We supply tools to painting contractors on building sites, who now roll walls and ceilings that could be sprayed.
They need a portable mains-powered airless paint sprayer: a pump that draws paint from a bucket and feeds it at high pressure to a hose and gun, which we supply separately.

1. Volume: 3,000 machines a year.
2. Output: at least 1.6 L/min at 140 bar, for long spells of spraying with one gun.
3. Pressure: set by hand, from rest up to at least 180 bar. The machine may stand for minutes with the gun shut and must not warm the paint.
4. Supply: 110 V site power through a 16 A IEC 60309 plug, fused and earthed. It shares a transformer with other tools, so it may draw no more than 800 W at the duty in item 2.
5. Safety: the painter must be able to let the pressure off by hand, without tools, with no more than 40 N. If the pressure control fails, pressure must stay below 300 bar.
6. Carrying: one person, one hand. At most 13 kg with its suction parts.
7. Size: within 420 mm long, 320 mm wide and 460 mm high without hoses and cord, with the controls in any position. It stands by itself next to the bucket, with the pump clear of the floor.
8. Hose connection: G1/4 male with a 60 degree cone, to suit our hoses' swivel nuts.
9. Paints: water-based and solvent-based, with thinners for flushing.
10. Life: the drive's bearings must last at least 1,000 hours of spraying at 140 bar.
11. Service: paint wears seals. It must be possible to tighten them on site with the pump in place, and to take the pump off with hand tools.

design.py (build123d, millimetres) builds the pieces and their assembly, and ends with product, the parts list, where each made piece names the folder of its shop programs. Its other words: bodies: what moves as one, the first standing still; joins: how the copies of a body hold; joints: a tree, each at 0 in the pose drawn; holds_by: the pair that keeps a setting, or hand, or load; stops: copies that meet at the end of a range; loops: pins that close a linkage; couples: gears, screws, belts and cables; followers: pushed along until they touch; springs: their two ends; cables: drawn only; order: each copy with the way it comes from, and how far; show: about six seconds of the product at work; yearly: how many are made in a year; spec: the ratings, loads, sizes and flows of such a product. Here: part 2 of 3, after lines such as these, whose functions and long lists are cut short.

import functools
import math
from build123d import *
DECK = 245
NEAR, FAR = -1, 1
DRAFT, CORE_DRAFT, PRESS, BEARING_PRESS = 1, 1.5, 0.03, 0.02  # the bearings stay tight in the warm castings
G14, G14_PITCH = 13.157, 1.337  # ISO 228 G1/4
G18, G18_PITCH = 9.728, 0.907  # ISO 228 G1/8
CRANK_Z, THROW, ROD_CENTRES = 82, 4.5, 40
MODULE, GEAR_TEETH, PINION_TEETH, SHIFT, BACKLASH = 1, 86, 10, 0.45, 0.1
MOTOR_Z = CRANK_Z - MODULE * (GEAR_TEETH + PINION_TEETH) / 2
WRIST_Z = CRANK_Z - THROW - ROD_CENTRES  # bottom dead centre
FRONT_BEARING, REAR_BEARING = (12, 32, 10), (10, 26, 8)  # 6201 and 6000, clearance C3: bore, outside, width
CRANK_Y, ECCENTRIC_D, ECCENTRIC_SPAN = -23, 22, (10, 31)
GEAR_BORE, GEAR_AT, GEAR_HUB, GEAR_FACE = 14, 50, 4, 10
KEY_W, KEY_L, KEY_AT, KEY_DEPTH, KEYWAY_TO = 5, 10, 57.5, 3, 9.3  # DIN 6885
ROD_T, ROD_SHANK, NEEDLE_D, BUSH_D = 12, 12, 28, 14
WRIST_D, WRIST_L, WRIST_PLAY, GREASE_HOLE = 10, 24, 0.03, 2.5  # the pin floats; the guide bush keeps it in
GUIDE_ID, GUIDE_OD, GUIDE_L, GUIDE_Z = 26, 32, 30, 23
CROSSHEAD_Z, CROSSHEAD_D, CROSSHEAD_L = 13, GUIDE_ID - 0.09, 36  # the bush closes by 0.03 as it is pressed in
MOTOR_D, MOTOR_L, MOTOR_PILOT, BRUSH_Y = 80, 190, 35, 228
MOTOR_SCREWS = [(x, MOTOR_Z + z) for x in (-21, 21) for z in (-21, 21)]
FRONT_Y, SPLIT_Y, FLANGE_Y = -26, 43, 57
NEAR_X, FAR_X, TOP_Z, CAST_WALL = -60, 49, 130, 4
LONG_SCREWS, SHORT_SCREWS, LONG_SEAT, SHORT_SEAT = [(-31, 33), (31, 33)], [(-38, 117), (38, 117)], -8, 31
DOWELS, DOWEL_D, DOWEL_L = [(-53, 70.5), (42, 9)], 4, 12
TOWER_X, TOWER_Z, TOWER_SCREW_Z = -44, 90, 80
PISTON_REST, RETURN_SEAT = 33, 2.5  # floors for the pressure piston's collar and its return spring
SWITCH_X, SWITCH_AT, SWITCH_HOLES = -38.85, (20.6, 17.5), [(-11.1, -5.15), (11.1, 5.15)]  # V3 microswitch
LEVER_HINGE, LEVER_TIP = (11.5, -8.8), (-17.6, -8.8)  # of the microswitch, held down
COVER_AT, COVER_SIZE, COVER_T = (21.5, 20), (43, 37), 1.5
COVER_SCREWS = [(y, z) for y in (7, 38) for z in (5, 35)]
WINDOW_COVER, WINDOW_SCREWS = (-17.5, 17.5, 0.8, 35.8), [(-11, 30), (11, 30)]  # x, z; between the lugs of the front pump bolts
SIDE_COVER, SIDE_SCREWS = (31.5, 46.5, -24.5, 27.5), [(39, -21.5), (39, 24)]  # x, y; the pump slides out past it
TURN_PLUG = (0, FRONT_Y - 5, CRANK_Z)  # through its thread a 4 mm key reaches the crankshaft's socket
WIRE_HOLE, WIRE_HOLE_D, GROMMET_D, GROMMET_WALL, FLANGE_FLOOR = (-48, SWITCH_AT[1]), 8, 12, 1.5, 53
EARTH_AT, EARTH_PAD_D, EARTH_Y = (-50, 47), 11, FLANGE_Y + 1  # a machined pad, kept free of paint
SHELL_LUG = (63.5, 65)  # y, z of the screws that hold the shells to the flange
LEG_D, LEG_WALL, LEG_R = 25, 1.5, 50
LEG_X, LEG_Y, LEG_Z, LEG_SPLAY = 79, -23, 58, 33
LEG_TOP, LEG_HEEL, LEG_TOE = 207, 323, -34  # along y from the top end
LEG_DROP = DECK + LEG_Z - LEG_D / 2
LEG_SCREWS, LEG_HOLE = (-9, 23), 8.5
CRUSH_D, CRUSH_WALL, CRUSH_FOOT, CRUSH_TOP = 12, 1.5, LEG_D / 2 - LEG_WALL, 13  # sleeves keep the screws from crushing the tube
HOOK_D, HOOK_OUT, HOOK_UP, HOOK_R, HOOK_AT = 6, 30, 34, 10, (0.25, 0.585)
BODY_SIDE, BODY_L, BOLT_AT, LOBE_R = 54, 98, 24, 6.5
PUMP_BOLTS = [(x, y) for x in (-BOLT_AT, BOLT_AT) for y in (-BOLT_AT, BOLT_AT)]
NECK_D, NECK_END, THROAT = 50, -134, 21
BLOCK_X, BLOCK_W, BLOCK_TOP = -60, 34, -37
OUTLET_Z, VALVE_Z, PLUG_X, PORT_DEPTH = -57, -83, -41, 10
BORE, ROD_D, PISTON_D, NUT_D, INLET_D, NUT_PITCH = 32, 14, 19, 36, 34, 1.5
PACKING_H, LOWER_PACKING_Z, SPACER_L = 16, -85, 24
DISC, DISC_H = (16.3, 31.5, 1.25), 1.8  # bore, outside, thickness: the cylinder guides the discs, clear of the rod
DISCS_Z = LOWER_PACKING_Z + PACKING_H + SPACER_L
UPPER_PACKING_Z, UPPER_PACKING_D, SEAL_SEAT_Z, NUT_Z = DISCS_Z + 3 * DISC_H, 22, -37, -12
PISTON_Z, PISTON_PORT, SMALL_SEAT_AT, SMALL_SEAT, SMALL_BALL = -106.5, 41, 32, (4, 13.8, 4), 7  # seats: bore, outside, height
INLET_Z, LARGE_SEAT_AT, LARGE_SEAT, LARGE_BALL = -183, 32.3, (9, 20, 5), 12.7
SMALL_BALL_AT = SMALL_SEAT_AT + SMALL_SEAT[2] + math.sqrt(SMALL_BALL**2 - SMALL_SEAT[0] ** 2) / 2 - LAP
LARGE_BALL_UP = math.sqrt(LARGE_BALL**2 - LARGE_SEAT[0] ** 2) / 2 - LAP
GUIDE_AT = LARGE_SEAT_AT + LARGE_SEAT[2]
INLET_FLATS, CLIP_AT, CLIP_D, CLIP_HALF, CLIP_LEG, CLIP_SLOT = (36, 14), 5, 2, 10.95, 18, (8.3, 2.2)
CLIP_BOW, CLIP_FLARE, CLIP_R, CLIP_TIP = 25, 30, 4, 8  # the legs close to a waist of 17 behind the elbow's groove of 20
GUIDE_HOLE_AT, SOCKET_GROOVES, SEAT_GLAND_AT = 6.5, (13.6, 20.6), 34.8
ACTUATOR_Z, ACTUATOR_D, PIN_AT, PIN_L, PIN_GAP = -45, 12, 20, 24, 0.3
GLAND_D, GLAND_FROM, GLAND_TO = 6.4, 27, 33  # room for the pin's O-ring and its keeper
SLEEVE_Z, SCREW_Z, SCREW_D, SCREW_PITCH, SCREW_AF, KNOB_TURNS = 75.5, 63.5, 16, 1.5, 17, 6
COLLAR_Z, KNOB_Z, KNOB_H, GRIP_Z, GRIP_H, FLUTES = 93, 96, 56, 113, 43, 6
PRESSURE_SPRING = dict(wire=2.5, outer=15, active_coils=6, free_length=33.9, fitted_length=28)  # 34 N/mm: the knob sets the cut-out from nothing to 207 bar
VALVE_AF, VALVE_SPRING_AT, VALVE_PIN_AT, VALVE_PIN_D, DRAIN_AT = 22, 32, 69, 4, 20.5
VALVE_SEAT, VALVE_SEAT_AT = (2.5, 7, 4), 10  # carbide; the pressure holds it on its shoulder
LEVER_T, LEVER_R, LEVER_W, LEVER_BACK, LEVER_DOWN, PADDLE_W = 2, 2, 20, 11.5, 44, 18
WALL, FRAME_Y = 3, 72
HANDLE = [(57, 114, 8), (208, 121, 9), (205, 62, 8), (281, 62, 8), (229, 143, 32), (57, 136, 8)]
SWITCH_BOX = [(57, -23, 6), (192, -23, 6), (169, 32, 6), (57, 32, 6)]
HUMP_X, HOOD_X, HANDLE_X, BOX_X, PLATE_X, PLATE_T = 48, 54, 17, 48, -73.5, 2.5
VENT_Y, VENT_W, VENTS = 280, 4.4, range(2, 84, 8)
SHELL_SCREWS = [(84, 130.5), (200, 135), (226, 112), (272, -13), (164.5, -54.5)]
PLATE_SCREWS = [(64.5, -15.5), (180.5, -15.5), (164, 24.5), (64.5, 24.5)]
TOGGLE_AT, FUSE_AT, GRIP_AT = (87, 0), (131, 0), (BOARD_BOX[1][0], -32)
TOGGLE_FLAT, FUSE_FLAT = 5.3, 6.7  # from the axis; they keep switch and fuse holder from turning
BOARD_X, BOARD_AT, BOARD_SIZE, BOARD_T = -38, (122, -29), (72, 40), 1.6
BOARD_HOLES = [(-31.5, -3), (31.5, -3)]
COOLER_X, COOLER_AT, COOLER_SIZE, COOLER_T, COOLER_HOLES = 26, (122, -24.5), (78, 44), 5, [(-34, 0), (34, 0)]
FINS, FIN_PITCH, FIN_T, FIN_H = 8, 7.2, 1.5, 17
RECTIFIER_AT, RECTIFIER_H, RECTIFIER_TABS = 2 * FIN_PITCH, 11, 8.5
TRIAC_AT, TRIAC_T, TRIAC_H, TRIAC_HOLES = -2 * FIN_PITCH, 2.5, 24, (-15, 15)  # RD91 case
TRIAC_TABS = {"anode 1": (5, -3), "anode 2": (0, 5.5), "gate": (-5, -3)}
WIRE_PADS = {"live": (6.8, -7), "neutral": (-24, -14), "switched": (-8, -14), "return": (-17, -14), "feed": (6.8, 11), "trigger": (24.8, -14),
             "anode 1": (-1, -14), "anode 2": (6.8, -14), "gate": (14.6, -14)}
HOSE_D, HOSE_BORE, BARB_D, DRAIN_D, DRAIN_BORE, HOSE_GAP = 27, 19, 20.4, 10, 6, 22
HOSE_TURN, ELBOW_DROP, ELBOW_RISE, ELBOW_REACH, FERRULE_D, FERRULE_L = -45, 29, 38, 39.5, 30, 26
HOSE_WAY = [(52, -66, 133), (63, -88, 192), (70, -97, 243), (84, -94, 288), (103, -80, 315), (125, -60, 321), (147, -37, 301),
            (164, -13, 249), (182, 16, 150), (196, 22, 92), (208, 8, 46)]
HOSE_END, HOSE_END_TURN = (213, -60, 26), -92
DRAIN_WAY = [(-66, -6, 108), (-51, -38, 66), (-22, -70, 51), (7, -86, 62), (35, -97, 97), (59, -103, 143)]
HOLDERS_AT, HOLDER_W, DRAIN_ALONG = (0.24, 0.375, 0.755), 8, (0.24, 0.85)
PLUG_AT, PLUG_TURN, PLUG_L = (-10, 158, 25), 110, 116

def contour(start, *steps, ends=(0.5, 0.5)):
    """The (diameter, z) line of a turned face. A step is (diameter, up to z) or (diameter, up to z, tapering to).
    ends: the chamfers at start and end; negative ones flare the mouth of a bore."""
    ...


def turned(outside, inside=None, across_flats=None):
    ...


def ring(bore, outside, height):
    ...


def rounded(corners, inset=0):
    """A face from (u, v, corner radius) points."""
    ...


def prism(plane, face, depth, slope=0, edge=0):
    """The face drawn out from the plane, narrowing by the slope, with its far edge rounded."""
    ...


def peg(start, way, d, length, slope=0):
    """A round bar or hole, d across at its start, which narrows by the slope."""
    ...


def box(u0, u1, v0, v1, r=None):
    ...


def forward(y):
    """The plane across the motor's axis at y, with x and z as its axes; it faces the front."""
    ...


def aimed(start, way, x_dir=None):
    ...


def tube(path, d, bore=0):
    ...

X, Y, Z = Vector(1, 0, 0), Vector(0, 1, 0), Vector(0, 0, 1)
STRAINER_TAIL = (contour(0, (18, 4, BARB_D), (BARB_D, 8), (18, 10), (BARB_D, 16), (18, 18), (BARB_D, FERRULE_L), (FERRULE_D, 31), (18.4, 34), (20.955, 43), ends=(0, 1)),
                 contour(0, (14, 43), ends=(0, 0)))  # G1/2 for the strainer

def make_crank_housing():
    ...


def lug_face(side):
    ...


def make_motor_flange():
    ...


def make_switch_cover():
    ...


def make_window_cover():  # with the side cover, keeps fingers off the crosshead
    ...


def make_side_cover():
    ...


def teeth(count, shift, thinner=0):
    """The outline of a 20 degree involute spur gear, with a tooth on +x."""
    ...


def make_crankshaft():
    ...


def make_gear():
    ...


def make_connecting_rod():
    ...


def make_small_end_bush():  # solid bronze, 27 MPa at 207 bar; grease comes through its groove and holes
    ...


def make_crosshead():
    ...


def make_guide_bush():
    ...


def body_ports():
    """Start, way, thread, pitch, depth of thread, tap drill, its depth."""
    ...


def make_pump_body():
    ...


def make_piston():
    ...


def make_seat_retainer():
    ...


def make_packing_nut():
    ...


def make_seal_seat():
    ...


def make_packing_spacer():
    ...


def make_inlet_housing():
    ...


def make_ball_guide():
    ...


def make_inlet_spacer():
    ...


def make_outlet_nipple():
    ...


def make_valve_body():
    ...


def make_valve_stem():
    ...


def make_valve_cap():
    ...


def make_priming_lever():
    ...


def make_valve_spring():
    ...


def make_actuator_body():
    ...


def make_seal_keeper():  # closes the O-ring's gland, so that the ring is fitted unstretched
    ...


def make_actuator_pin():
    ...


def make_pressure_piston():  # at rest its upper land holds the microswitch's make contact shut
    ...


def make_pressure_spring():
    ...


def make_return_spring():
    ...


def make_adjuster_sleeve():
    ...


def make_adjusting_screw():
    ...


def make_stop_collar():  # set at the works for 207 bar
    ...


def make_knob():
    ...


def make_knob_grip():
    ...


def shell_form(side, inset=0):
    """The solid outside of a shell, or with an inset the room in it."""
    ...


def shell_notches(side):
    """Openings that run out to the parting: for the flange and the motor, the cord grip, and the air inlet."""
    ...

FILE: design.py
@functools.cache
def shell_windows(side):
    """Openings that the cavity forms: air outlets, the brush cap's hole, the switch window or the screws' wells."""
    inward = Plane((HOOD_X + 2, 0, 0), x_dir=-Y, z_dir=-X)
    windows = [prism(inward, box(-315, (z - 38) ** 2 / 200 - VENT_Y, z - VENT_W / 2, z + VENT_W / 2), 30, DRAFT) for z in VENTS]
    windows += [peg((HOOD_X + 1, BRUSH_Y, MOTOR_Z), -X, 21, 6), peg((HOOD_X + 1, BRUSH_Y, MOTOR_Z), -X, 38, 2, 45)]
    lug = abs(lug_face(side))
    windows += [peg((lug - 1, *SHELL_LUG), X, 4.5, 6)]
    if side == NEAR:
        wells = [peg((14, y, z), X, 8.4, 60, -0.6) for y, z in SHELL_SCREWS if z < 0]  # they core out the long bosses
        return windows + wells + [prism(Plane.YZ.offset(-PLATE_X - 4), box(70, 152, -16, 20, 4), 6)]
    return windows + [s for y, z in SHELL_SCREWS for s in (peg((4.5, y, z), X, 8.8, 60, -0.6), peg((0, y, z), X, 5, 5), peg((0, y, z), X, 7.8, 1.7))]


def motor_shell(side):
    room, skin = shell_form(side, WALL), shell_form(side, WALL / 2)
    x, centre, holes = (-BOARD_X, BOARD_AT, BOARD_HOLES) if side == NEAR else (COOLER_X, COOLER_AT, COOLER_HOLES)
    posts = [(x, centre[0] + u, centre[1] + v) for u, v in holes]
    with BuildPart() as inside:
        add([peg((0, y, z), X, 10 if side == NEAR else 13.4, 60, -0.6) for y, z in SHELL_SCREWS])
        add(prism(Plane.YZ, box(199, 200.6, -30, 95), 60, -0.5).cut(peg((0, 190, MOTOR_Z), Y, MOTOR_D + 0.2, 20)))  # baffle: the fan draws its air through the motor
        if side == NEAR:
            add([peg((11.5, y, z), X, 13.4, 50, -0.6) for y, z in SHELL_SCREWS if z < 0])
            add([peg((-PLATE_X - 12, y, z), X, 10, 12, -1) for y, z in PLATE_SCREWS])
        add([peg(at, X, 6.5, BOX_X - x, -1) for at in posts])
        add(skin, mode=Mode.INTERSECT)
    with BuildPart() as shell:
        add(shell_form(side))
        add([peg((0, y, HANDLE[0][1] + 1.2 + (y - HANDLE[0][0]) * 7 / 151), X, 5, 11, 6) for y in (112, 136, 160, 184)])  # finger ridges
        add(room, mode=Mode.SUBTRACT)
        add(inside.part)
        add(shell_notches(side) + shell_windows(side), mode=Mode.SUBTRACT)
        if side == NEAR:
            add([peg((0, y, z), -X, 7, 1.5) for y, z in SHELL_SCREWS])
            add([peg((-1.5, y, z), X, 3.5, 16 if z < 0 else 15, 0.5) for y, z in SHELL_SCREWS], mode=Mode.SUBTRACT)
            add([peg((-PLATE_X, y, z), -X, 3.4, 12) for y, z in PLATE_SCREWS], mode=Mode.SUBTRACT)
        add([peg(at, X, 2.3, BOX_X - WALL / 2 - x, 0.5) for at in posts], mode=Mode.SUBTRACT)
    return shell.part


def make_near_shell():
    return mirror(motor_shell(NEAR), Plane.YZ)


def make_far_shell():
    return motor_shell(FAR)


def make_switch_plate():
    with BuildPart() as plate:
        add(prism(Plane.XY, rounded([(y + 0.5 * (y == FLANGE_Y), z, r) for y, z, r in SWITCH_BOX], 1.8), PLATE_T, 2))
        add([peg((*at, 0), Z, 4.5, PLATE_T) for at in PLATE_SCREWS], mode=Mode.SUBTRACT)
        for (u, v), d, flat in ((TOGGLE_AT, 12.2, TOGGLE_FLAT), (FUSE_AT, 15.2, FUSE_FLAT)):
            add(peg((u, v, 0), Z, d, PLATE_T).split(Plane.YZ.offset(u + flat + 0.1), Keep.BOTTOM), mode=Mode.SUBTRACT)
    return plate.part


def make_control_board():
    with BuildPart() as board:
        with BuildSketch():
            Rectangle(*BOARD_SIZE)
            with Locations(*BOARD_HOLES):
                Circle(1.6, mode=Mode.SUBTRACT)
            with Locations(*[at for name, at in WIRE_PADS.items() if name not in ("feed", "trigger")]):
                Circle(1.075, mode=Mode.SUBTRACT)
        extrude(amount=BOARD_T)
    return board.part

def cooler_section():
    with BuildSketch() as section:
        Rectangle(COOLER_SIZE[0], COOLER_T, align=(Align.CENTER, Align.MIN))
        with GridLocations(FIN_PITCH, 1, FINS, 1):
            Rectangle(FIN_T, FIN_H, align=(Align.CENTER, Align.MAX))
        fillet([v for v in section.vertices() if abs(v.X) < FINS * FIN_PITCH / 2], 0.5)
    return section.face()


def cooler_holes():
    """Place and thread of the screws for rectifier and triac; they come out between the fins."""
    return [((RECTIFIER_AT, 0), 5), *[((TRIAC_AT, v), 4) for v in TRIAC_HOLES]]


def make_cooling_plate():  # an extrusion with upright fins over the air inlet, about 2 K/W
    with BuildPart() as plate:
        add(prism(forward(COOLER_SIZE[1] / 2), cooler_section(), COOLER_SIZE[1]))
        add([peg((*at, 0), Z, d, COOLER_T) for at, d in cooler_holes() + [(at, 3.4) for at in COOLER_HOLES]], mode=Mode.SUBTRACT)
    return plate.part


# ---------------------------------------------------------------- legs
def leg_corners(side):
    return [Vector(0, 0, 0), Vector(0, LEG_TOP, 0), Vector(side * LEG_SPLAY, LEG_HEEL, -LEG_DROP), Vector(side * LEG_SPLAY, LEG_TOE, -LEG_DROP)]


def leg(side):
    with BuildPart() as part:
        with BuildLine() as path:
            FilletPolyline(*leg_corners(side), radius=LEG_R)
        add(tube(path.wire(), LEG_D, LEG_D - 2 * LEG_WALL))
        add([peg((0, y - LEG_Y, 0), way * X, d, LEG_D) for y in LEG_SCREWS for way, d in ((side, CRUSH_D + 0.2), (-side, LEG_HOLE))], mode=Mode.SUBTRACT)
    return part.part


def make_near_leg():
    return leg(NEAR)


def make_far_leg():
    return leg(FAR)


def make_crush_sleeve():  # its foot is rounded to the leg's bore
    with BuildPart() as sleeve:
        add(peg((0, -LEG_D, 0), Y, 2 * CRUSH_FOOT, 2 * LEG_D))
        add(peg((0, 0, 0), Z, 2 * CRUSH_D, CRUSH_TOP))
        add(ring(CRUSH_D - 2 * CRUSH_WALL, CRUSH_D, 2 * LEG_D).moved(Pos(0, 0, -LEG_D)), mode=Mode.INTERSECT)
    return sleeve.part

def make_cord_hook():
    with BuildLine() as path:
        FilletPolyline((0, 0, 0), (0, 0, HOOK_OUT), (HOOK_UP, 0, HOOK_OUT), radius=HOOK_R)
    return tube(path.wire(), HOOK_D)


def hook_place(along, way):
    _, top, heel, _ = leg_corners(NEAR)
    slant = (heel - top).normalized()
    out = (Y - slant * slant.Y).normalized()
    return aimed(top + (heel - top) * along + out * LEG_D / 2, out, slant * way)


# ---------------------------------------------------------------- suction and drain
BRANCH = X.rotate(Axis.Y, -ELBOW_RISE)
ELBOW_HEEL = Vector(0, 0, -ELBOW_DROP)


def elbow_bores():
    """The two cores: down the spigot, and along the branch."""
    with BuildPart() as upright:
        add(peg(ELBOW_HEEL, Z, 15.2, 70, -1))
        add(Solid.make_sphere(7.6).moved(Pos(ELBOW_HEEL)))
    return upright.part, peg(ELBOW_HEEL, BRANCH, 13, 80, -0.5)


def make_suction_elbow():
    barbs = [s for k in (8, 16) for s in ((BARB_D, ELBOW_REACH + k), (17.6, ELBOW_REACH + k + 2))] + [(BARB_D + 0.2, ELBOW_REACH + 24, BARB_D)]
    with BuildPart() as elbow:
        add(turned(contour(-ELBOW_DROP, (23.8, -4), (23.8, -2.6, 30), (30, -0.6), (30, 0.3, 23.8), (23.8, CLIP_AT - 1.2), (20, CLIP_AT + 1.2), (23.8, 24, 23.5), (23.5, 26, 22), ends=(0, 0))))
        add(Solid.make_sphere(11.9).moved(Pos(ELBOW_HEEL)))
        add(turned(contour(0, (21.5, ELBOW_REACH - 4), (21.5, ELBOW_REACH - 3, 26), (26, ELBOW_REACH - 1), (26, ELBOW_REACH, BARB_D), *barbs, ends=(0, 1.2))).moved(aimed(ELBOW_HEEL, BRANCH, Y)))
        add(elbow_bores(), mode=Mode.SUBTRACT)
    return elbow.part


def clip_path():
    with BuildLine() as path:
        leg = Line((CLIP_HALF, CLIP_LEG), (CLIP_HALF, 0))
        bow = JernArc(leg @ 1, leg % 1, CLIP_HALF, -CLIP_BOW)
        waist = JernArc(bow @ 1, bow % 1, CLIP_R, CLIP_BOW + CLIP_FLARE)
        Line(waist @ 1, waist @ 1 + waist % 1 * CLIP_TIP)
        mirror(about=Plane.YZ)
        CenterArc((0, CLIP_LEG), CLIP_HALF, 0, 180)
    return path.wire()


def make_hose_clip():
    return tube(clip_path(), CLIP_D)


def make_ferrule():  # drawn round, as it is before the crimp
    return ring(HOSE_D, FERRULE_D, FERRULE_L)


def make_strainer_tail():
    return turned(*STRAINER_TAIL)


def make_tube_holder():
    """Two C clips side by side, open to +y, a little closer than their hoses."""
    with BuildPart() as holder:
        with BuildSketch():
            with Locations((HOSE_GAP - DRAIN_D / 2 - 1.75, 0)):
                Rectangle(3.4, 5)
            for x, d in ((0, HOSE_D - 0.6), (HOSE_GAP, DRAIN_D - 0.1)):
                with Locations((x, 0)):
                    Circle(d / 2 + 1.6)
                    Circle(d / 2, mode=Mode.SUBTRACT)
                    Rectangle(0.85 * d, d, align=(Align.CENTER, Align.MIN), mode=Mode.SUBTRACT)
        extrude(amount=HOLDER_W / 2, both=True)
    return holder.part


HOSE_OUT = BRANCH.rotate(Axis.Z, HOSE_TURN)
HOSE_START = Vector(0, 0, DECK + INLET_Z - ELBOW_DROP) + HOSE_OUT * ELBOW_REACH
STRAINER_WAY = X.rotate(Axis.Z, HOSE_END_TURN)
TAIL_START = Vector(HOSE_END) - STRAINER_WAY * FERRULE_L
DRAIN_START = Vector(BLOCK_X + PORT_DEPTH - DRAIN_AT, 0, DECK + VALVE_Z - VALVE_AF / 2)


@functools.cache
def hose_curve():
    return Edge.make_spline([HOSE_START + HOSE_OUT * FERRULE_L, *HOSE_WAY, TAIL_START], [HOSE_OUT, STRAINER_WAY], scale=False)


def beside_hose(along):
    """The plane across the hose, with x towards the drain tube."""
    way, aside = hose_curve() % along, X.rotate(Axis.Z, -40)
    return Plane(hose_curve() @ along, x_dir=aside - way * aside.dot(way), z_dir=way)


@functools.cache
def drain_curve():  # the holders straighten the tube where they grip it; it is drawn curving on
    planes = [beside_hose(DRAIN_ALONG[0] - 0.02 + (DRAIN_ALONG[1] - DRAIN_ALONG[0]) * k / 24) for k in range(26)]
    return Edge.make_spline([DRAIN_START - Z * 17, *DRAIN_WAY, *[p.origin + p.x_dir * HOSE_GAP for p in planes]], [-Z, planes[-1].z_dir], scale=False)


# ---------------------------------------------------------------- bought parts
def make_suction_hose():  # only its liner carries the paint; the barbs squeeze its wall by a sixth; it is drawn unsqueezed
    curve = hose_curve()
    return tube(Wire([Edge.make_line(HOSE_START, curve @ 0), curve, Edge.make_line(curve @ 1, HOSE_END)]), HOSE_D, HOSE_BORE)


def make_drain_tube():  # it is crimped into its fitting, and drawn ending at it
    return tube(drain_curve(), DRAIN_D, DRAIN_BORE)


def make_drain_fitting():
    return turned(contour(-6, (G18, 0), (13.9, 5), (11.5, 17)), contour(-6, (DRAIN_BORE, 17), ends=(0, 0)), 12)


def make_drain_guard():  # its coils are drawn as ribs
    curve, ribs, pitch = drain_curve(), 24, 4
    circles = lambda sizes, step: [Wire.make_circle(d / 2, Plane(curve @ (t := k * step / curve.length), x_dir=(curve % t).cross(Y), z_dir=curve % t)) for k, d in enumerate(sizes)]
    with BuildPart() as guard:
        add(Solid.make_loft(circles([10.8, 12.6] * ribs + [10.8], pitch / 2), ruled=True))
        add(Solid.make_loft(circles([DRAIN_D + 0.2] * (ribs + 1), pitch), ruled=True), mode=Mode.SUBTRACT)
    return guard.part


def make_strainer():
    with BuildPart() as strainer:
        add(turned([(30, 0), (52, 2), (52, 9), (48, 9), (48, 40)]))
        fillet(strainer.edges().sort_by(Axis.Z)[-1], 9)
        add(turned([(20.955, 0), (20.955, 12), (45, 12), (45, 31), (33, 38.5)]), mode=Mode.SUBTRACT)
        with BuildSketch(Plane.XY.offset(30)):  # the mesh
            with Locations(*[p for p in HexLocations(2.2, 11, 11).local_locations if p.position.length < 20]):
                Circle(1.4)
        extrude(amount=11, mode=Mode.SUBTRACT)
    return strainer.part


def socket_screw(d, length, head):
    with BuildPart() as screw:
        add(turned(contour(-length, (d, 0), (head, d), ends=(0.6, 0.1 * d))))
        with BuildSketch(Plane.XY.offset(0.45 * d)):
            RegularPolygon((d - 1 - (d > 6)) / 2, 6, major_radius=False)
        extrude(amount=d, mode=Mode.SUBTRACT)
    return screw.part


def pan_screw(d, length, head, height, point=0):
    tip = [(0.2 * d, -length), (d, point - length)] if point else [(0.77 * d, -length), (d, 0.12 * d - length)]
    with BuildPart() as screw:
        add(turned([*tip, (d, 0), (head, 0), (head, 0.48 * height), (0.6 * head, height)]))
        with BuildSketch(Plane.XY.offset(0.5 * height)):
            Rectangle(0.5 * head, 0.12 * head)
            Rectangle(0.12 * head, 0.5 * head)
        extrude(amount=height, mode=Mode.SUBTRACT)
    return screw.part


def set_screw(d, length):
    with BuildPart() as screw:
        add(turned(contour(-length, (d, 0), ends=(0.12 * d, 0))))
        with BuildSketch():
            RegularPolygon(d / 4, 6, major_radius=False)
        extrude(amount=-0.39 * length, mode=Mode.SUBTRACT)
    return screw.part


def dowel(d, length):
    return turned(contour(0, (d, length), ends=(0.1 * d, 0.1 * d)))


def o_ring(bore, cord):
    return Torus((bore + cord) / 2, cord / 2)


def ball_seat(sizes, ball, centre):
    with BuildPart() as seat:
        add(ring(*sizes))
        with Locations((0, 0, centre)):
            Sphere(ball / 2, mode=Mode.SUBTRACT)
    return seat.part


def bearing_rings(bore, outside, width):
    middle = bore + 0.32 * (outside - bore)
    return ring(bore, middle, width), ring(middle + 0.6, outside, width)


def make_needle_cup():
    return turned(contour(0, (NEEDLE_D, ROD_T)), contour(0, (22.8, 1), (26, ROD_T - 1), (22.8, ROD_T), ends=(0, 0)))


def make_needles():
    with BuildPart() as needles:
        add(ring(23.2, 25, ROD_T - 2.2).moved(Pos(0, 0, 1.1)))
        with Locations((0, 0, ROD_T / 2)), PolarLocations(12, 29):
            Cylinder(0.99, ROD_T - 3.4)
    return needles.part


def v_packing(bore, outside):
    # A male and a female gland with five V rings between them, drawn as one ring with its lips unsqueezed
    lip = 0.08 * (outside - bore)
    lips = lambda d, out: [(d, 0), *[p for z in range(3, PACKING_H - 4, 2) for p in ((d, z), (d + out, z + 0.3), (d + out, z + 1))], (d, PACKING_H - 3), (d, PACKING_H)]
    return turned(lips(outside, lip), lips(bore, -lip))


def make_disc_spring():  # DIN 2093 B 31.5, pressed down from 2.15
    bore, outside, thickness = DISC
    return turned([(outside, 0), (outside, thickness)], [(bore, DISC_H - thickness), (bore, DISC_H)])


def open_ring(groove, outside, thickness, gap):
    with BuildPart() as clip:
        add(ring(groove, outside, thickness))
        add(prism(Plane.XY, box(-gap / 2, gap / 2, -outside, 0), thickness), mode=Mode.SUBTRACT)
    return clip.part


def make_key():
    with BuildPart() as key:
        with BuildSketch():
            SlotOverall(KEY_L, KEY_W)
        extrude(amount=KEY_W)
    return key.part


def make_port_plug():  # its taper thread is drawn straight
    with BuildPart() as plug:
        add(turned(contour(-10, (G14, 0), ends=(0.8, 0.4))))
        with BuildSketch():
            RegularPolygon(3.5, 6, major_radius=False)
        extrude(amount=-5, mode=Mode.SUBTRACT)
    return plug.part


def make_leg_plug():  # its ribs, 22.8 across when free, are drawn as one pressed skirt
    return turned(contour(-7.5, (LEG_D - 2 * LEG_WALL + 0.08, 0), (LEG_D, 2.5), ends=(0.8, 1)), contour(-7.5, (18, 0), (0, 2.5), ends=(0, 0)))


def make_motor():
    """Its face is z = 0 and the can lies along +z."""
    with BuildPart() as motor:
        add(turned(contour(-4, (MOTOR_PILOT - 0.04, 0), (MOTOR_D, MOTOR_L)), contour(-4, (12.1, MOTOR_L), ends=(0, 0))))
        for side in (NEAR, FAR):  # brush caps
            add(peg((side * 36, 0, BRUSH_Y - FLANGE_Y), side * X, 18, 16))
            add(Box(3, 14, 1.6, mode=Mode.PRIVATE).moved(Pos(side * 52, 0, BRUSH_Y - FLANGE_Y)), mode=Mode.SUBTRACT)
        add([peg((x, z - MOTOR_Z, 0), Z, 5, 11) for x, z in MOTOR_SCREWS], mode=Mode.SUBTRACT)
        for way in [X.rotate(Axis.Z, 45 + 90 * k) for k in range(4)]:  # the air's way past the windings
            add([peg(way * 25 + Z * 30, Z, 20, MOTOR_L), peg(way * 25 + Z * 45, way, 19, 20)], mode=Mode.SUBTRACT)
    return motor.part


def make_motor_rotor():
    face = CRANK_Y + GEAR_AT + GEAR_HUB - FLANGE_Y
    with BuildPart() as rotor:
        extrude(teeth(PINION_TEETH, SHIFT).moved(Pos(0, 0, face - 0.5) * Rot(0, 0, 180 / PINION_TEETH)), amount=GEAR_FACE + 2, dir=Z)
        add(turned(contour(face + GEAR_FACE + 1.5, (12, MOTOR_L + 0.2), (20, MOTOR_L + 16), (72, MOTOR_L + 18), ends=(0, 0))))
        with Locations((0, 0, MOTOR_L + 9)), PolarLocations(25, 9):  # fan
            Box(21, 1.5, 14)
    return rotor.part


def make_microswitch():
    """x runs from the lever's tip to the terminals, the lever lies on -y."""
    with BuildPart() as switch:
        add(prism(Plane.XY, box(-13.9, 13.9, -7.95, 7.95, 1), 10.3))
        add([prism(Plane.XY.offset(z), box(10, 13, -9.8, -7), 2.4) for z in (0, 7.9)])
        add([prism(Plane.XY.offset(2.75), box(13, 20.5, y, y + 0.5), 4.8) for y in (-3, 2)])
        add([peg((*at, 0), Z, 3.1, 11) for at in SWITCH_HOLES] + [peg((*LEVER_HINGE, 1), Z, 1.5, 8.3)], mode=Mode.SUBTRACT)
    return switch.part


def make_microswitch_lever():
    with BuildPart() as lever:
        add(peg((*LEVER_HINGE, 1.1), Z, 1.4, 8.1))
        (u0, v0), (u1, v1) = LEVER_HINGE, LEVER_TIP
        add(prism(Plane.XY.offset(2.95), rounded([(u1, v1), (u1 + 3, v1), (u0, v0 - 0.6), (u0, v0 - 0.1), (u1 + 3, v1 + 0.5), (u1, v1 + 0.5)]), 4.4))
    return lever.part


def make_toggle_switch():
    """The panel's inner face is z = 0."""
    with BuildPart() as switch:
        add(prism(Plane.XY.offset(-20), box(-14.5, 14.5, -9.5, 9.5, 1), 20))
        add(turned(contour(0, (12, 12), ends=(0, 0.6)), contour(0, (0, 3), (8.7, 12), ends=(0, 0))))
        add(prism(Plane.XY, box(-9, 9, TOGGLE_FLAT, 9), 12), mode=Mode.SUBTRACT)
        with Locations((0, 0, -24)), GridLocations(12, 10.5, 2, 2):
            Box(0.8, 6.3, 8)
    return switch.part


def make_switch_nut():
    return turned(contour(0, (22, 4), (17, 9, 15), ends=(0, 0)), contour(0, (12, 9), ends=(0, 0)), 20)


def make_toggle_lever():
    with BuildPart() as lever:
        Sphere(4.3)
        add(peg((0, 0, 0), Z, 4.4, 14, -3))
        with Locations((0, 0, 14)):
            Sphere(3)
    return lever.part


def make_fuse_holder():
    with BuildPart() as holder:
        add(turned(contour(-27, (12, -9), (15, PLATE_T), (22, 7), (18, 17, 16), ends=(0.5, 0))))
        add(prism(Plane.XY.offset(-9), box(FUSE_FLAT, 9, -9, 9), 9 + PLATE_T), mode=Mode.SUBTRACT)
        with Locations((0, 0, -29.5)), GridLocations(8, 1, 2, 1):
            Box(0.8, 4.8, 6)
    return holder.part


def make_cord_grip():
    with BuildPart() as grip:
        add(turned([(12.2, -10.8), (15, -3.3), (13.8, -3.3), (13.8, 0), (17, 0), (17, 6.4), (15.4, 7.2)], [(7, -10.8), (7, 7.2)]))
        for side in (-1, 1):
            add(prism(Plane.XY.offset(-11), box(*sorted((side * 6.2, side * 10)), -10, 10), 11), mode=Mode.SUBTRACT)
    return grip.part


def make_cable_bush():
    start = -GROMMET_WALL - 1.8
    return turned(contour(start, (GROMMET_D, -GROMMET_WALL), (WIRE_HOLE_D, 0), (GROMMET_D, 1.8), ends=(0.7, 0.7)), contour(start, (5, 1.8), ends=(-0.3, -0.3)))


def make_rectifier():
    with BuildPart() as rectifier:
        with BuildSketch():
            RectangleRounded(28.5, 28.5, 2)
            Circle(2.65, mode=Mode.SUBTRACT)
        extrude(amount=RECTIFIER_H)
        with Locations((0, 0, RECTIFIER_H + 5.5)), GridLocations(2 * RECTIFIER_TABS, 2 * RECTIFIER_TABS, 2, 2):
            Box(6.3, 0.8, 11)
    return rectifier.part


def make_triac():
    with BuildPart() as triac:
        with BuildSketch():
            SlotOverall(40, 26, rotation=90)
            with Locations(*[(0, v) for v in TRIAC_HOLES]):
                Circle(2.1, mode=Mode.SUBTRACT)
        extrude(amount=TRIAC_T)
        add(peg((0, 0, 0), Z, 21, 14))
        with Locations(*[(*at, TRIAC_H - 5) for at in TRIAC_TABS.values()]):
            Box(6.3, 0.8, 10)
    return triac.part


def make_earth_terminal():
    with BuildPart() as terminal:
        add(ring(4.3, 8.5, 0.8))
        add(prism(Plane.XY, box(3, 8, -1.7, 1.7), 0.8))
        add(peg((7, 0, 2), X, 4, 6))
    return terminal.part


def make_plug_nose():
    """IEC 60309, 16 A, 110 V; z runs from its mouth to the cord."""
    with BuildPart() as nose:
        add(turned(contour(0, (43.5, 36), (50, 46), ends=(1, 0)), contour(0, (38, 34), (0, 46), ends=(0, 0))))
        add(peg((0, -21.5, 1), Z, 5, 35))
        add(prism(Plane.XY.offset(26), box(-4, 4, 20, 25, 1), 10))
    return nose.part


def make_plug_pins():
    with BuildPart() as pins:
        add(peg((0, 0, 33), Z, 30, 1))
        add([peg(Vector(0, -8.75, 6).rotate(Axis.Z, 60 + 120 * k), Z, 5 if k else 7, 27) for k in range(3)])  # earth at 4 h
    return pins.part


def make_plug_body():
    with BuildPart() as body:
        add(turned(contour(46, (50, 62), (50, 88, 42), (34, 92), (40, PLUG_L - 4), (40, PLUG_L, 24), ends=(0, 0)), contour(46, (0, 100), (7, PLUG_L), ends=(0, 0))))
        with Locations((0, 0, 102)), PolarLocations(20, 12):
            Box(2, 3, 18)
    return body.part


# ---------------------------------------------------------------- places
HEAD = Pos(0, 0, DECK)
CRANK = HEAD * aimed((0, CRANK_Y, CRANK_Z), Y, -Z)
ROD = HEAD * aimed((0, -ROD_T / 2, CRANK_Z - THROW), Y, -Z)
MOTOR = HEAD * aimed((0, FLANGE_Y, MOTOR_Z), Y, X)
PISTON_PLACE = HEAD * Pos(0, 0, PISTON_Z)
INLET_PLACE = HEAD * Pos(0, 0, INLET_Z) * Rot(0, 0, HOSE_TURN)
OUTLET = HEAD * aimed((BLOCK_X + PORT_DEPTH, 0, OUTLET_Z), -X, -Y)
VALVE = HEAD * aimed((BLOCK_X + PORT_DEPTH, 0, VALVE_Z), -X, -Y)
LEVER_PIN = Vector(BLOCK_X + PORT_DEPTH - VALVE_PIN_AT, 0, DECK + VALVE_Z)
TOWER = HEAD * Pos(TOWER_X, 0, 0)
MICROSWITCH = HEAD * aimed((SWITCH_X, *SWITCH_AT), -X, Y)
PLATE = HEAD * aimed((PLATE_X - PLATE_T, 0, 0), X, Y)
TOGGLE = HEAD * aimed((PLATE_X, *TOGGLE_AT), -X, Z)
FUSE = HEAD * aimed((PLATE_X, *FUSE_AT), -X, Y)
BOARD = HEAD * aimed((BOARD_X, *BOARD_AT), X, Y)
COOLER = HEAD * aimed((COOLER_X, *COOLER_AT), -X, -Y)
TAIL = aimed(TAIL_START, STRAINER_WAY)
PLUG_WAY = X.rotate(Axis.Z, PLUG_TURN)
PLUG = aimed(PLUG_AT, PLUG_WAY, Z.cross(PLUG_WAY))
LEGS = {side: HEAD * Pos(side * LEG_X, LEG_Y, LEG_Z) for side in (NEAR, FAR)}
LEG_SEATS = [HEAD * aimed((side * LEG_X, y, LEG_Z), side * X, Z) for side in LEGS for y in LEG_SCREWS]

if __name__ == "__main__":
    front_inner, front_outer = bearing_rings(*FRONT_BEARING)
    rear_inner, rear_outer = bearing_rings(*REAR_BEARING)
    leg_screw, pump_bolt, long_screw = socket_screw(8, 35, 13), socket_screw(6, 110, 10), socket_screw(5, 60, 8.5)
    motor_screw, cover_screw, switch_screw = socket_screw(5, 12, 8.5), pan_screw(3, 6, 5.6, 2.4), pan_screw(3, 16, 5.6, 2.4)
    shell_screw, board_screw = pan_screw(4.2, 13, 8, 3.49, 3.36), pan_screw(2.9, 9.5, 5.5, 2.41, 2.32)

    lug_screw, disc, hook, holder, ferrule = pan_screw(4, 12, 8, 3.1), make_disc_spring(), make_cord_hook(), make_tube_holder(), make_ferrule()
    assembly = Compound(children=[
        HEAD * make_crank_housing(),  # Crank housing-1
        HEAD * make_motor_flange(),  # Motor flange-1
        *[HEAD * aimed((x, SPLIT_Y - 6, z), Y) * dowel(DOWEL_D, DOWEL_L) for x, z in DOWELS],  # Dowel
        *[HEAD * aimed((x, LONG_SEAT, z), -Y) * long_screw for x, z in LONG_SCREWS],  # Housing screw
        *[HEAD * aimed((x, SHORT_SEAT, z), -Y) * socket_screw(5, 20, 8.5) for x, z in SHORT_SCREWS],  # Short housing screw
        MOTOR * make_motor(),  # Motor-1
        MOTOR * Rot(0, 0, -90) * make_motor_rotor(),  # Motor rotor-1
        *[HEAD * aimed((x, FLANGE_FLOOR, z), -Y) * motor_screw for x, z in MOTOR_SCREWS],  # Motor screw
        CRANK * make_crankshaft(),  # Crankshaft-1
        CRANK * Pos(0, 0, GEAR_AT) * make_gear(),  # Gear-1
        CRANK * aimed((GEAR_BORE / 2 - KEY_DEPTH, 0, KEY_AT), X, Z) * make_key(),  # Key-1
        CRANK * front_inner,  # Front bearing inner ring-1
        CRANK * front_outer,  # Front bearing outer ring-1
        CRANK * Pos(0, 0, SPLIT_Y - CRANK_Y) * rear_inner,  # Rear bearing inner ring-1
        CRANK * Pos(0, 0, SPLIT_Y - CRANK_Y) * rear_outer,  # Rear bearing outer ring-1
        ROD * make_connecting_rod(),  # Connecting rod-1
        ROD * make_needle_cup(),  # Needle bearing cup-1
        ROD * make_needles(),  # Needle bearing needles-1
        ROD * Pos(ROD_CENTRES, 0, 0) * Rot(0, 0, 90) * make_small_end_bush(),  # Small end bush-1
        HEAD * Pos(0, 0, CROSSHEAD_Z) * make_crosshead(),  # Crosshead-1

        HEAD * aimed((0, -WRIST_L / 2, WRIST_Z), Y) * dowel(WRIST_D, WRIST_L),  # Wrist pin-1
        HEAD * Pos(0, 0, GUIDE_Z) * make_guide_bush(),  # Guide bush-1
        HEAD * make_pump_body(),  # Pump body-1
        *[HEAD * aimed((x, y, -BODY_L), -Z) * pump_bolt for x, y in PUMP_BOLTS],  # Pump bolt
        HEAD * Pos(0, 0, LOWER_PACKING_Z) * v_packing(PISTON_D, BORE),  # Lower packing-1
        HEAD * Pos(0, 0, LOWER_PACKING_Z + PACKING_H) * make_packing_spacer(),  # Packing spacer-1
        *[HEAD * aimed((0, 0, DISCS_Z + (k + k % 2) * DISC_H), Z * (-1) ** k) * disc for k in range(3)],  # Disc spring
        HEAD * Pos(0, 0, UPPER_PACKING_Z) * v_packing(ROD_D, UPPER_PACKING_D),  # Upper packing-1
        HEAD * Pos(0, 0, SEAL_SEAT_Z) * make_seal_seat(),  # Seal seat-1
        HEAD * Pos(0, 0, SEAL_SEAT_Z + 16.35) * o_ring(28, 2),  # Seal seat O-ring-1
        HEAD * Pos(0, 0, NUT_Z) * make_packing_nut(),  # Packing nut-1
        PISTON_PLACE * make_piston(),  # Piston-1
        PISTON_PLACE * make_seat_retainer(),  # Seat retainer-1
        PISTON_PLACE * Pos(0, 0, SMALL_SEAT_AT - 0.62) * o_ring(11, 1.5),  # Retainer O-ring-1
        PISTON_PLACE * Pos(0, 0, SMALL_SEAT_AT) * ball_seat(SMALL_SEAT, SMALL_BALL, SMALL_BALL_AT - SMALL_SEAT_AT),  # Piston seat-1
        PISTON_PLACE * Pos(0, 0, SMALL_BALL_AT) * Sphere(SMALL_BALL / 2),  # Piston ball-1
        INLET_PLACE * make_inlet_housing(),  # Inlet housing-1
        INLET_PLACE * Pos(0, 0, 68.35) * o_ring(28, 2),  # Inlet O-ring-1
        INLET_PLACE * Pos(0, 0, LARGE_SEAT_AT) * ball_seat(LARGE_SEAT, LARGE_BALL, LARGE_SEAT[2] + LARGE_BALL_UP),  # Inlet seat-1
        INLET_PLACE * Pos(0, 0, SEAT_GLAND_AT + 0.8) * o_ring(19.5, 1.5),  # Inlet seat O-ring-1
        INLET_PLACE * Pos(0, 0, GUIDE_AT + LARGE_BALL_UP) * Sphere(LARGE_BALL / 2),  # Inlet ball-1
        INLET_PLACE * Pos(0, 0, GUIDE_AT) * make_ball_guide(),  # Ball guide-1
        INLET_PLACE * Pos(0, 0, GUIDE_AT + 3) * make_inlet_spacer(),  # Inlet spacer-1
        OUTLET * make_outlet_nipple(),  # Outlet nipple-1
        OUTLET * Pos(0, 0, PORT_DEPTH) * ring(13.7, 20.6, 2),  # Port seal-1
        HEAD * aimed((PLUG_X, -BLOCK_W / 2, OUTLET_Z), -Y) * make_port_plug(),  # Port plug-1
        VALVE * make_valve_body(),  # Valve body-1
        VALVE * Pos(0, 0, VALVE_SEAT_AT) * ring(*VALVE_SEAT),  # Valve seat-1
        VALVE * make_valve_stem(),  # Valve stem-1
        VALVE * Pos(0, 0, 29.2) * o_ring(10.3, 1.5),  # Stem O-ring-1
        VALVE * Pos(0, 0, VALVE_SPRING_AT) * make_valve_spring(),  # Valve spring-1
        VALVE * make_valve_cap(),  # Valve cap-1
        Pos(LEVER_PIN) * make_priming_lever(),  # Priming lever-1
        aimed(LEVER_PIN - Y * LEVER_W / 2, Y) * dowel(VALVE_PIN_D, LEVER_W),  # Lever pin-1
        TOWER * Pos(0, 0, ACTUATOR_Z) * make_actuator_body(),  # Actuator body-1
        TOWER * Pos(0, 0, BLOCK_TOP) * ring(12.7, 18, 1.5),  # Actuator seal-1
        TOWER * Pos(0, 0, ACTUATOR_Z + PIN_AT) * make_actuator_pin(),  # Actuator pin-1
        TOWER * Pos(0, 0, ACTUATOR_Z + GLAND_TO - 0.8) * o_ring(4, 1.5),  # Pin O-ring-1
        TOWER * Pos(0, 0, ACTUATOR_Z + GLAND_FROM) * make_seal_keeper(),  # Seal keeper-1
        TOWER * Pos(0, 0, ACTUATOR_Z + PIN_AT + 20) * open_ring(3.2, 7, 0.6, 2.7),  # Pin clip-1
        TOWER * make_pressure_piston(),  # Pressure piston-1
        TOWER * Pos(0, 0, RETURN_SEAT) * make_return_spring(),  # Return spring-1
        TOWER * Pos(0, 0, SCREW_Z - PRESSURE_SPRING["fitted_length"]) * make_pressure_spring(),  # Pressure spring-1
        TOWER * Pos(0, 0, SLEEVE_Z) * make_adjuster_sleeve(),  # Adjuster sleeve-1
        *[TOWER * aimed(way * 15.2 + Z * TOWER_SCREW_Z, way) * set_screw(5, 5) for way in (-X, -Y)],  # Sleeve set screw
        TOWER * Pos(0, 0, SCREW_Z) * make_adjusting_screw(),  # Adjusting screw-1
        TOWER * Pos(0, 0, SCREW_Z + 2) * open_ring(13.4, 18.4, 1, 3.3),  # Screw circlip-1
        TOWER * Pos(0, 0, COLLAR_Z) * make_stop_collar(),  # Stop collar-1
        *[TOWER * aimed(way * 13 + Z * (COLLAR_Z + 4), way) * set_screw(4, 5) for way in (-X, X)],  # Collar set screw
        TOWER * Pos(0, 0, KNOB_Z) * make_knob(),  # Knob-1
        TOWER * Pos(0, 0, GRIP_Z) * make_knob_grip(),  # Knob grip-1
        TOWER * Pos(0, 0, KNOB_Z + KNOB_H) * pan_screw(5, 12, 9.5, 3.7),  # Knob screw-1
        MICROSWITCH * make_microswitch(),  # Microswitch-1
        MICROSWITCH * make_microswitch_lever(),  # Microswitch lever-1
        *[MICROSWITCH * Pos(*at, 10.3) * switch_screw for at in SWITCH_HOLES],  # Microswitch screw
        HEAD * aimed((NEAR_X - COVER_T, *COVER_AT), X, Y) * make_switch_cover(),  # Switch cover-1
        *[HEAD * aimed((NEAR_X - COVER_T, y, z), -X) * cover_screw for y, z in COVER_SCREWS],  # Cover screw
        HEAD * aimed((0, FRONT_Y, 0), -Y, X) * make_window_cover(),  # Window cover-1
        *[HEAD * aimed((x, FRONT_Y - COVER_T, z), -Y) * cover_screw for x, z in WINDOW_SCREWS],  # Window screw
        HEAD * Pos(0, 0, -COVER_T) * make_side_cover(),  # Side cover-1
        *[HEAD * aimed((x, y, -COVER_T), -Z) * cover_screw for x, y in SIDE_SCREWS],  # Side screw
        HEAD * aimed(TURN_PLUG, -Y) * set_screw(6, 6),  # Turning plug-1
        HEAD * aimed((EARTH_AT[0], EARTH_Y + 0.5, EARTH_AT[1]), Y, -Z) * make_earth_terminal(),  # Earth terminal-1
        HEAD * aimed((EARTH_AT[0], EARTH_Y, EARTH_AT[1]), Y) * ring(4.3, 8, 0.5),  # Toothed washer-1
        HEAD * aimed((EARTH_AT[0], EARTH_Y + 1.3, EARTH_AT[1]), Y) * lug_screw,  # Earth screw-1
        HEAD * aimed((WIRE_HOLE[0], FLANGE_Y, WIRE_HOLE[1]), Y) * make_cable_bush(),  # Cable bush-1
        HEAD * make_near_shell(),  # Near shell-1
        HEAD * make_far_shell(),  # Far shell-1
        *[HEAD * aimed((4.5, y, z), X) * shell_screw for y, z in SHELL_SCREWS],  # Shell screw
        *[HEAD * aimed((lug_face(side) + side * WALL, *SHELL_LUG), side * X) * lug_screw for side in (NEAR, FAR)],  # Lug screw
        PLATE * make_switch_plate(),  # Switch plate-1
        *[PLATE * aimed((*at, 0), -Z) * shell_screw for at in PLATE_SCREWS],  # Plate screw
        TOGGLE * make_toggle_switch(),  # Power switch-1
        TOGGLE * Pos(0, 0, 7.8) * Rot(0, -13, 0) * make_toggle_lever(),  # Power switch lever-1
        TOGGLE * Pos(0, 0, PLATE_T) * make_switch_nut(),  # Switch nut-1
        FUSE * make_fuse_holder(),  # Fuse holder-1
        FUSE * Pos(0, 0, -3) * turned(contour(0, (22, 3)), contour(0, (15, 3), ends=(0, 0)), 19),  # Fuse holder nut-1
        BOARD * make_control_board(),  # Control board-1
        *[BOARD * Pos(*at, BOARD_T) * board_screw for at in BOARD_HOLES],  # Board screw
        *[COOLER * Pos(*at, COOLER_T) * pan_screw(2.9, 13, 5.5, 2.41, 2.32) for at in COOLER_HOLES],  # Cooling plate screw
        COOLER * make_cooling_plate(),  # Cooling plate-1
        COOLER * Pos(RECTIFIER_AT, 0, COOLER_T) * make_rectifier(),  # Rectifier-1
        COOLER * Pos(RECTIFIER_AT, 0, COOLER_T + RECTIFIER_H) * pan_screw(5, 16, 9.5, 3.7),  # Rectifier screw-1
        COOLER * Pos(TRIAC_AT, 0, COOLER_T) * make_triac(),  # Triac-1
        *[COOLER * Pos(TRIAC_AT, v, COOLER_T + TRIAC_T) * lug_screw for v in TRIAC_HOLES],  # Triac screw
        HEAD * aimed((0, *GRIP_AT), Y, X) * make_cord_grip(),  # Cord grip-1
        PLUG * make_plug_nose(),  # Plug nose-1
        PLUG * make_plug_pins(),  # Plug pins-1
        PLUG * make_plug_body(),  # Plug body-1
        LEGS[NEAR] * make_near_leg(),  # Near leg-1
        LEGS[FAR] * make_far_leg(),  # Far leg-1
        *[LEGS[NEAR] * hook_place(along, way) * hook for along, way in zip(HOOK_AT, (-1, 1))],  # Cord hook
        *[LEGS[side] * aimed(leg_corners(side)[k], -Y) * make_leg_plug() for side in LEGS for k in (0, 3)],  # Leg plug
        *[place * make_crush_sleeve() for place in LEG_SEATS],  # Crush sleeve
        *[place * Pos(0, 0, CRUSH_TOP) * leg_screw for place in LEG_SEATS],  # Leg screw
        INLET_PLACE * make_suction_elbow(),  # Suction elbow-1
        *[INLET_PLACE * Pos(0, 0, z) * o_ring(23.3, 2.4) for z in SOCKET_GROOVES],  # Socket O-ring
        INLET_PLACE * Pos(0, 0, CLIP_AT) * make_hose_clip(),  # Hose clip-1
        Pos() * make_suction_hose(),  # Suction hose-1
        *[place * ferrule for place in (aimed(HOSE_START, HOSE_OUT), TAIL)],  # Ferrule
        TAIL * make_strainer_tail(),  # Strainer tail-1
        TAIL * Pos(0, 0, 31) * make_strainer(),  # Strainer-1
        aimed(DRAIN_START, -Z, Y) * make_drain_fitting(),  # Drain fitting-1
        Pos() * make_drain_tube(),  # Drain tube-1
        Pos() * make_drain_guard(),  # Drain guard-1
        *[beside_hose(along).location * holder for along in HOLDERS_AT],  # Tube holder
    ])


def made(folder, material, finish, **more):
    return {"folder": folder, "material": material, "finish": finish, **more}


def bought(name, material, finish, **more):
    return {"bought": name, "material": material, "finish": finish, **more}


def thread(d, pitch, start, end, male=False):
    """A thread from point to point, or from z to z on the piece's axis."""
    start, end = [tuple(p) if isinstance(p, (tuple, Vector)) else (0, 0, p) for p in (start, end)]
    return {"male": male, "d": d, "pitch": pitch, "from": start, "to": end}


def copies(name, count):
    return [f"{name}-{k + 1}" for k in range(count)]


def put(names, way=None, travel=None, **more):
    names = [n if n[0] == "@" or n[-1].isdigit() else n + "-1" for n in (names.split(", ") if isinstance(names, str) else names)]
    return {"put": names, **({"from": tuple(way), "travel": travel} if way else {}), **more}


def joined(how, *pairs):
    return [[n if n[-1].isdigit() else n + "-1" for n in pair.split(", ")] + [how] for pair in pairs]


def up(x, y, z):
    return (x, y, DECK + z)


def wire(colour, *through, d=2.6):
    """A lead through (point, direction) pairs."""
    return {"d": d, "finish": colour + " plastic", "through": [["frame", up(*at), tuple(way)] for at, way in through]}

def pad(name, way=-X):
    u, v = WIRE_PADS[name]
    return (BOARD_X + BOARD_T, BOARD_AT[0] + u, BOARD_AT[1] + v), way


def cooler_tab(u, v, height):
    return (COOLER_X - COOLER_T - height + 1, COOLER_AT[0] - u, COOLER_AT[1] + v), X


def rectifier_tab(u, v):
    return cooler_tab(RECTIFIER_AT + u * RECTIFIER_TABS, v * RECTIFIER_TABS, RECTIFIER_H + 11)


def tab(pole, row, way):
    """A tab of the power switch."""
    return (PLATE_X + 27, TOGGLE_AT[0] + 5.25 * pole, TOGGLE_AT[1] + 6 * row), way


STAINLESS, STEEL, BLUE, BLACK = "stainless steel 303", "free-cutting steel 11SMnPb30", "#2a3f7e plastic", "black plastic"
MOTOR_NAME = "permanent-magnet DC motor 110 V 700 W 6000 rpm, 80 mm vented can, with fan, thermal cut-out and pinion shaft m1 z10"
SWITCH_NAME, MICROSWITCH_NAME = "toggle switch M12, on-off, DPST, 20 A 125 V", "lever microswitch V3, lever 29 mm, 16 A 250 V"
PLUG_NAME, DRAIN_NAME = "industrial mains plug IEC 60309 2P+E, 16 A 110 V", "drain hose 6 x 10 with crimped G1/8 end and spring guard"
NEEDLE_NAME = "drawn cup needle bearing HK2212, 22 x 28 x 12"
RATED_BAR = 207
CORD_END, FUSE_TABS = ((0, GRIP_AT[0] - 16, GRIP_AT[1]), -Y), [(PLATE_X + 32, FUSE_AT[0] + y, FUSE_AT[1]) for y in (-4, 4)]
ROD_FORCE = round(RATED_BAR / 10 * math.pi / 4 * ROD_D**2)
CRANK_AT, LEVER_AT = up(0, 0, CRANK_Z), tuple(LEVER_PIN)

# Metal threads are put together with medium thread lock, but the earth screw dry, and port plug, valve body and drain fitting with pipe sealant.
# The flange is set on flange sealant, rectifier and triac on heat paste; the priming lever's cam is greased. The O-rings that see pressure are 90 Shore.
product = {
    "name": "Electric airless paint sprayer",
    "yearly": 3000,
    "pieces": {
        "Crank housing": made("crank_housing", "aluminium A356", "#d3d4d2 paint"),
        "Motor flange": made("motor_flange", "aluminium A356", "#d3d4d2 paint"),
        "Crankshaft": made("crankshaft", "case-hardening steel 16MnCr5", "steel"),
        "Gear": made("gear", "case-hardening steel 16MnCr5", "steel"),
        "Connecting rod": made("connecting_rod", "alloy steel 42CrMo4", "steel"),
        "Small end bush": made("small_end_bush", "phosphor bronze", "bronze"),
        "Crosshead": made("crosshead", "case-hardening steel 16MnCr5", "steel"),
        "Guide bush": made("guide_bush", "phosphor bronze", "bronze"),
        "Pump body": made("pump_body", "aluminium 6061-T6", "aluminium", threads=[thread(NUT_D, NUT_PITCH, 0, -13), thread(INLET_D, NUT_PITCH, NECK_END, -122),
                          *[thread(d, pitch, at, Vector(at) + way * deep) for at, way, d, pitch, deep, *_ in body_ports()]]),
        "Piston": made("piston", "stainless steel 420", "stainless steel", threads=[thread(16, 1, 0, 11)]),
        "Seat retainer": made("seat_retainer", STAINLESS, "stainless steel", threads=[thread(16, 1, 0, 9, True)]),
        "Packing nut": made("packing_nut", STEEL, "blackened steel", threads=[thread(NUT_D, NUT_PITCH, 0, 11, True)]),
        "Seal seat": made("seal_seat", STAINLESS, "stainless steel"),
        "Packing spacer": made("packing_spacer", STAINLESS, "stainless steel"),
        "Inlet housing": made("inlet_housing", STAINLESS, "stainless steel", threads=[thread(INLET_D, NUT_PITCH, 51, 61, True)]),
        "Ball guide": made("ball_guide", STAINLESS, "stainless steel"),
        "Inlet spacer": made("inlet_spacer", STAINLESS, "stainless steel"),
        "Outlet nipple": made("outlet_nipple", STEEL, "yellow zinc steel", threads=[thread(G14, G14_PITCH, 0, 9, True), thread(G14, G14_PITCH, 22, 36, True)]),
        "Valve body": made("valve_body", STAINLESS, "stainless steel", threads=[thread(G14, G14_PITCH, 0, 10.5, True), thread(16, 1, 56, 47),
                           thread(G18, G18_PITCH, (0, -VALVE_AF / 2, DRAIN_AT), (0, -4.5, DRAIN_AT))]),
        "Valve stem": made("valve_stem", "stainless steel 420", "stainless steel"),
        "Valve spring": made("valve_spring", "stainless steel 304", "stainless steel"),
        "Valve cap": made("valve_cap", STAINLESS, "stainless steel", threads=[thread(16, 1, 49, 54, True)]),
        "Priming lever": made("priming_lever", "stainless steel 304", "stainless steel"),

        "Actuator body": made("actuator_body", STAINLESS, "stainless steel", threads=[thread(ACTUATOR_D, 1, 0, 7, True)]),
        "Seal keeper": made("seal_keeper", STAINLESS, "stainless steel"),
        "Actuator pin": made("actuator_pin", "stainless steel 420", "stainless steel"),
        "Pressure piston": made("pressure_piston", STEEL, "zinc steel"),
        "Pressure spring": made("pressure_spring", "spring steel", "steel"),
        "Return spring": made("return_spring", "spring steel", "steel"),
        "Adjuster sleeve": made("adjuster_sleeve", STEEL, "zinc steel", threads=[thread(SCREW_D, SCREW_PITCH, 0, COLLAR_Z - SLEEVE_Z)]),
        "Adjusting screw": made("adjusting_screw", STEEL, "zinc steel", threads=[thread(SCREW_D, SCREW_PITCH, 4.5, 40.5, True)]),
        "Stop collar": made("stop_collar", STEEL, "zinc steel", threads=[thread(SCREW_D, SCREW_PITCH, 0, 8)]),
        "Knob": made("knob", "PA6-GF30", BLACK),
        "Knob grip": made("knob_grip", "TPE", "black rubber"),
        "Switch cover": made("switch_cover", "steel DC01", "#70746f paint"),
        "Window cover": made("window_cover", "steel DC01", "#70746f paint"),
        "Side cover": made("side_cover", "steel DC01", "#70746f paint"),
        "Near shell": made("near_shell", "PA6-GF30 V0", BLUE),
        "Far shell": made("far_shell", "PA6-GF30 V0", BLUE),
        "Switch plate": made("switch_plate", "PA6-GF30 V0", "#38383a plastic"),
        "Control board": made("control_board", "FR4", "green"),
        "Cooling plate": made("cooling_plate", "aluminium 6063-T6", "aluminium", threads=[thread(d, {4: 0.7, 5: 0.8}[d], (*at, 0), (*at, COOLER_T)) for at, d in cooler_holes()]),
        "Near leg": made("near_leg", "mild steel S235", "chrome"),
        "Far leg": made("far_leg", "mild steel S235", "chrome"),
        "Crush sleeve": made("crush_sleeve", "mild steel S235", "zinc steel"),
        "Cord hook": made("cord_hook", "mild steel S235", "chrome"),
        "Suction elbow": made("suction_elbow", "PA6-GF30", BLACK),
        "Hose clip": made("hose_clip", "stainless spring steel 301", "stainless steel", flexible=True),
        "Ferrule": made("ferrule", "aluminium 5052-H32", "aluminium"),
        "Strainer tail": made("strainer_tail", "aluminium 6061-T6", "aluminium", threads=[thread(20.955, 1.814, 34, 43, True)]),
        "Tube holder": made("tube_holder", "PA6", BLACK, flexible=True),
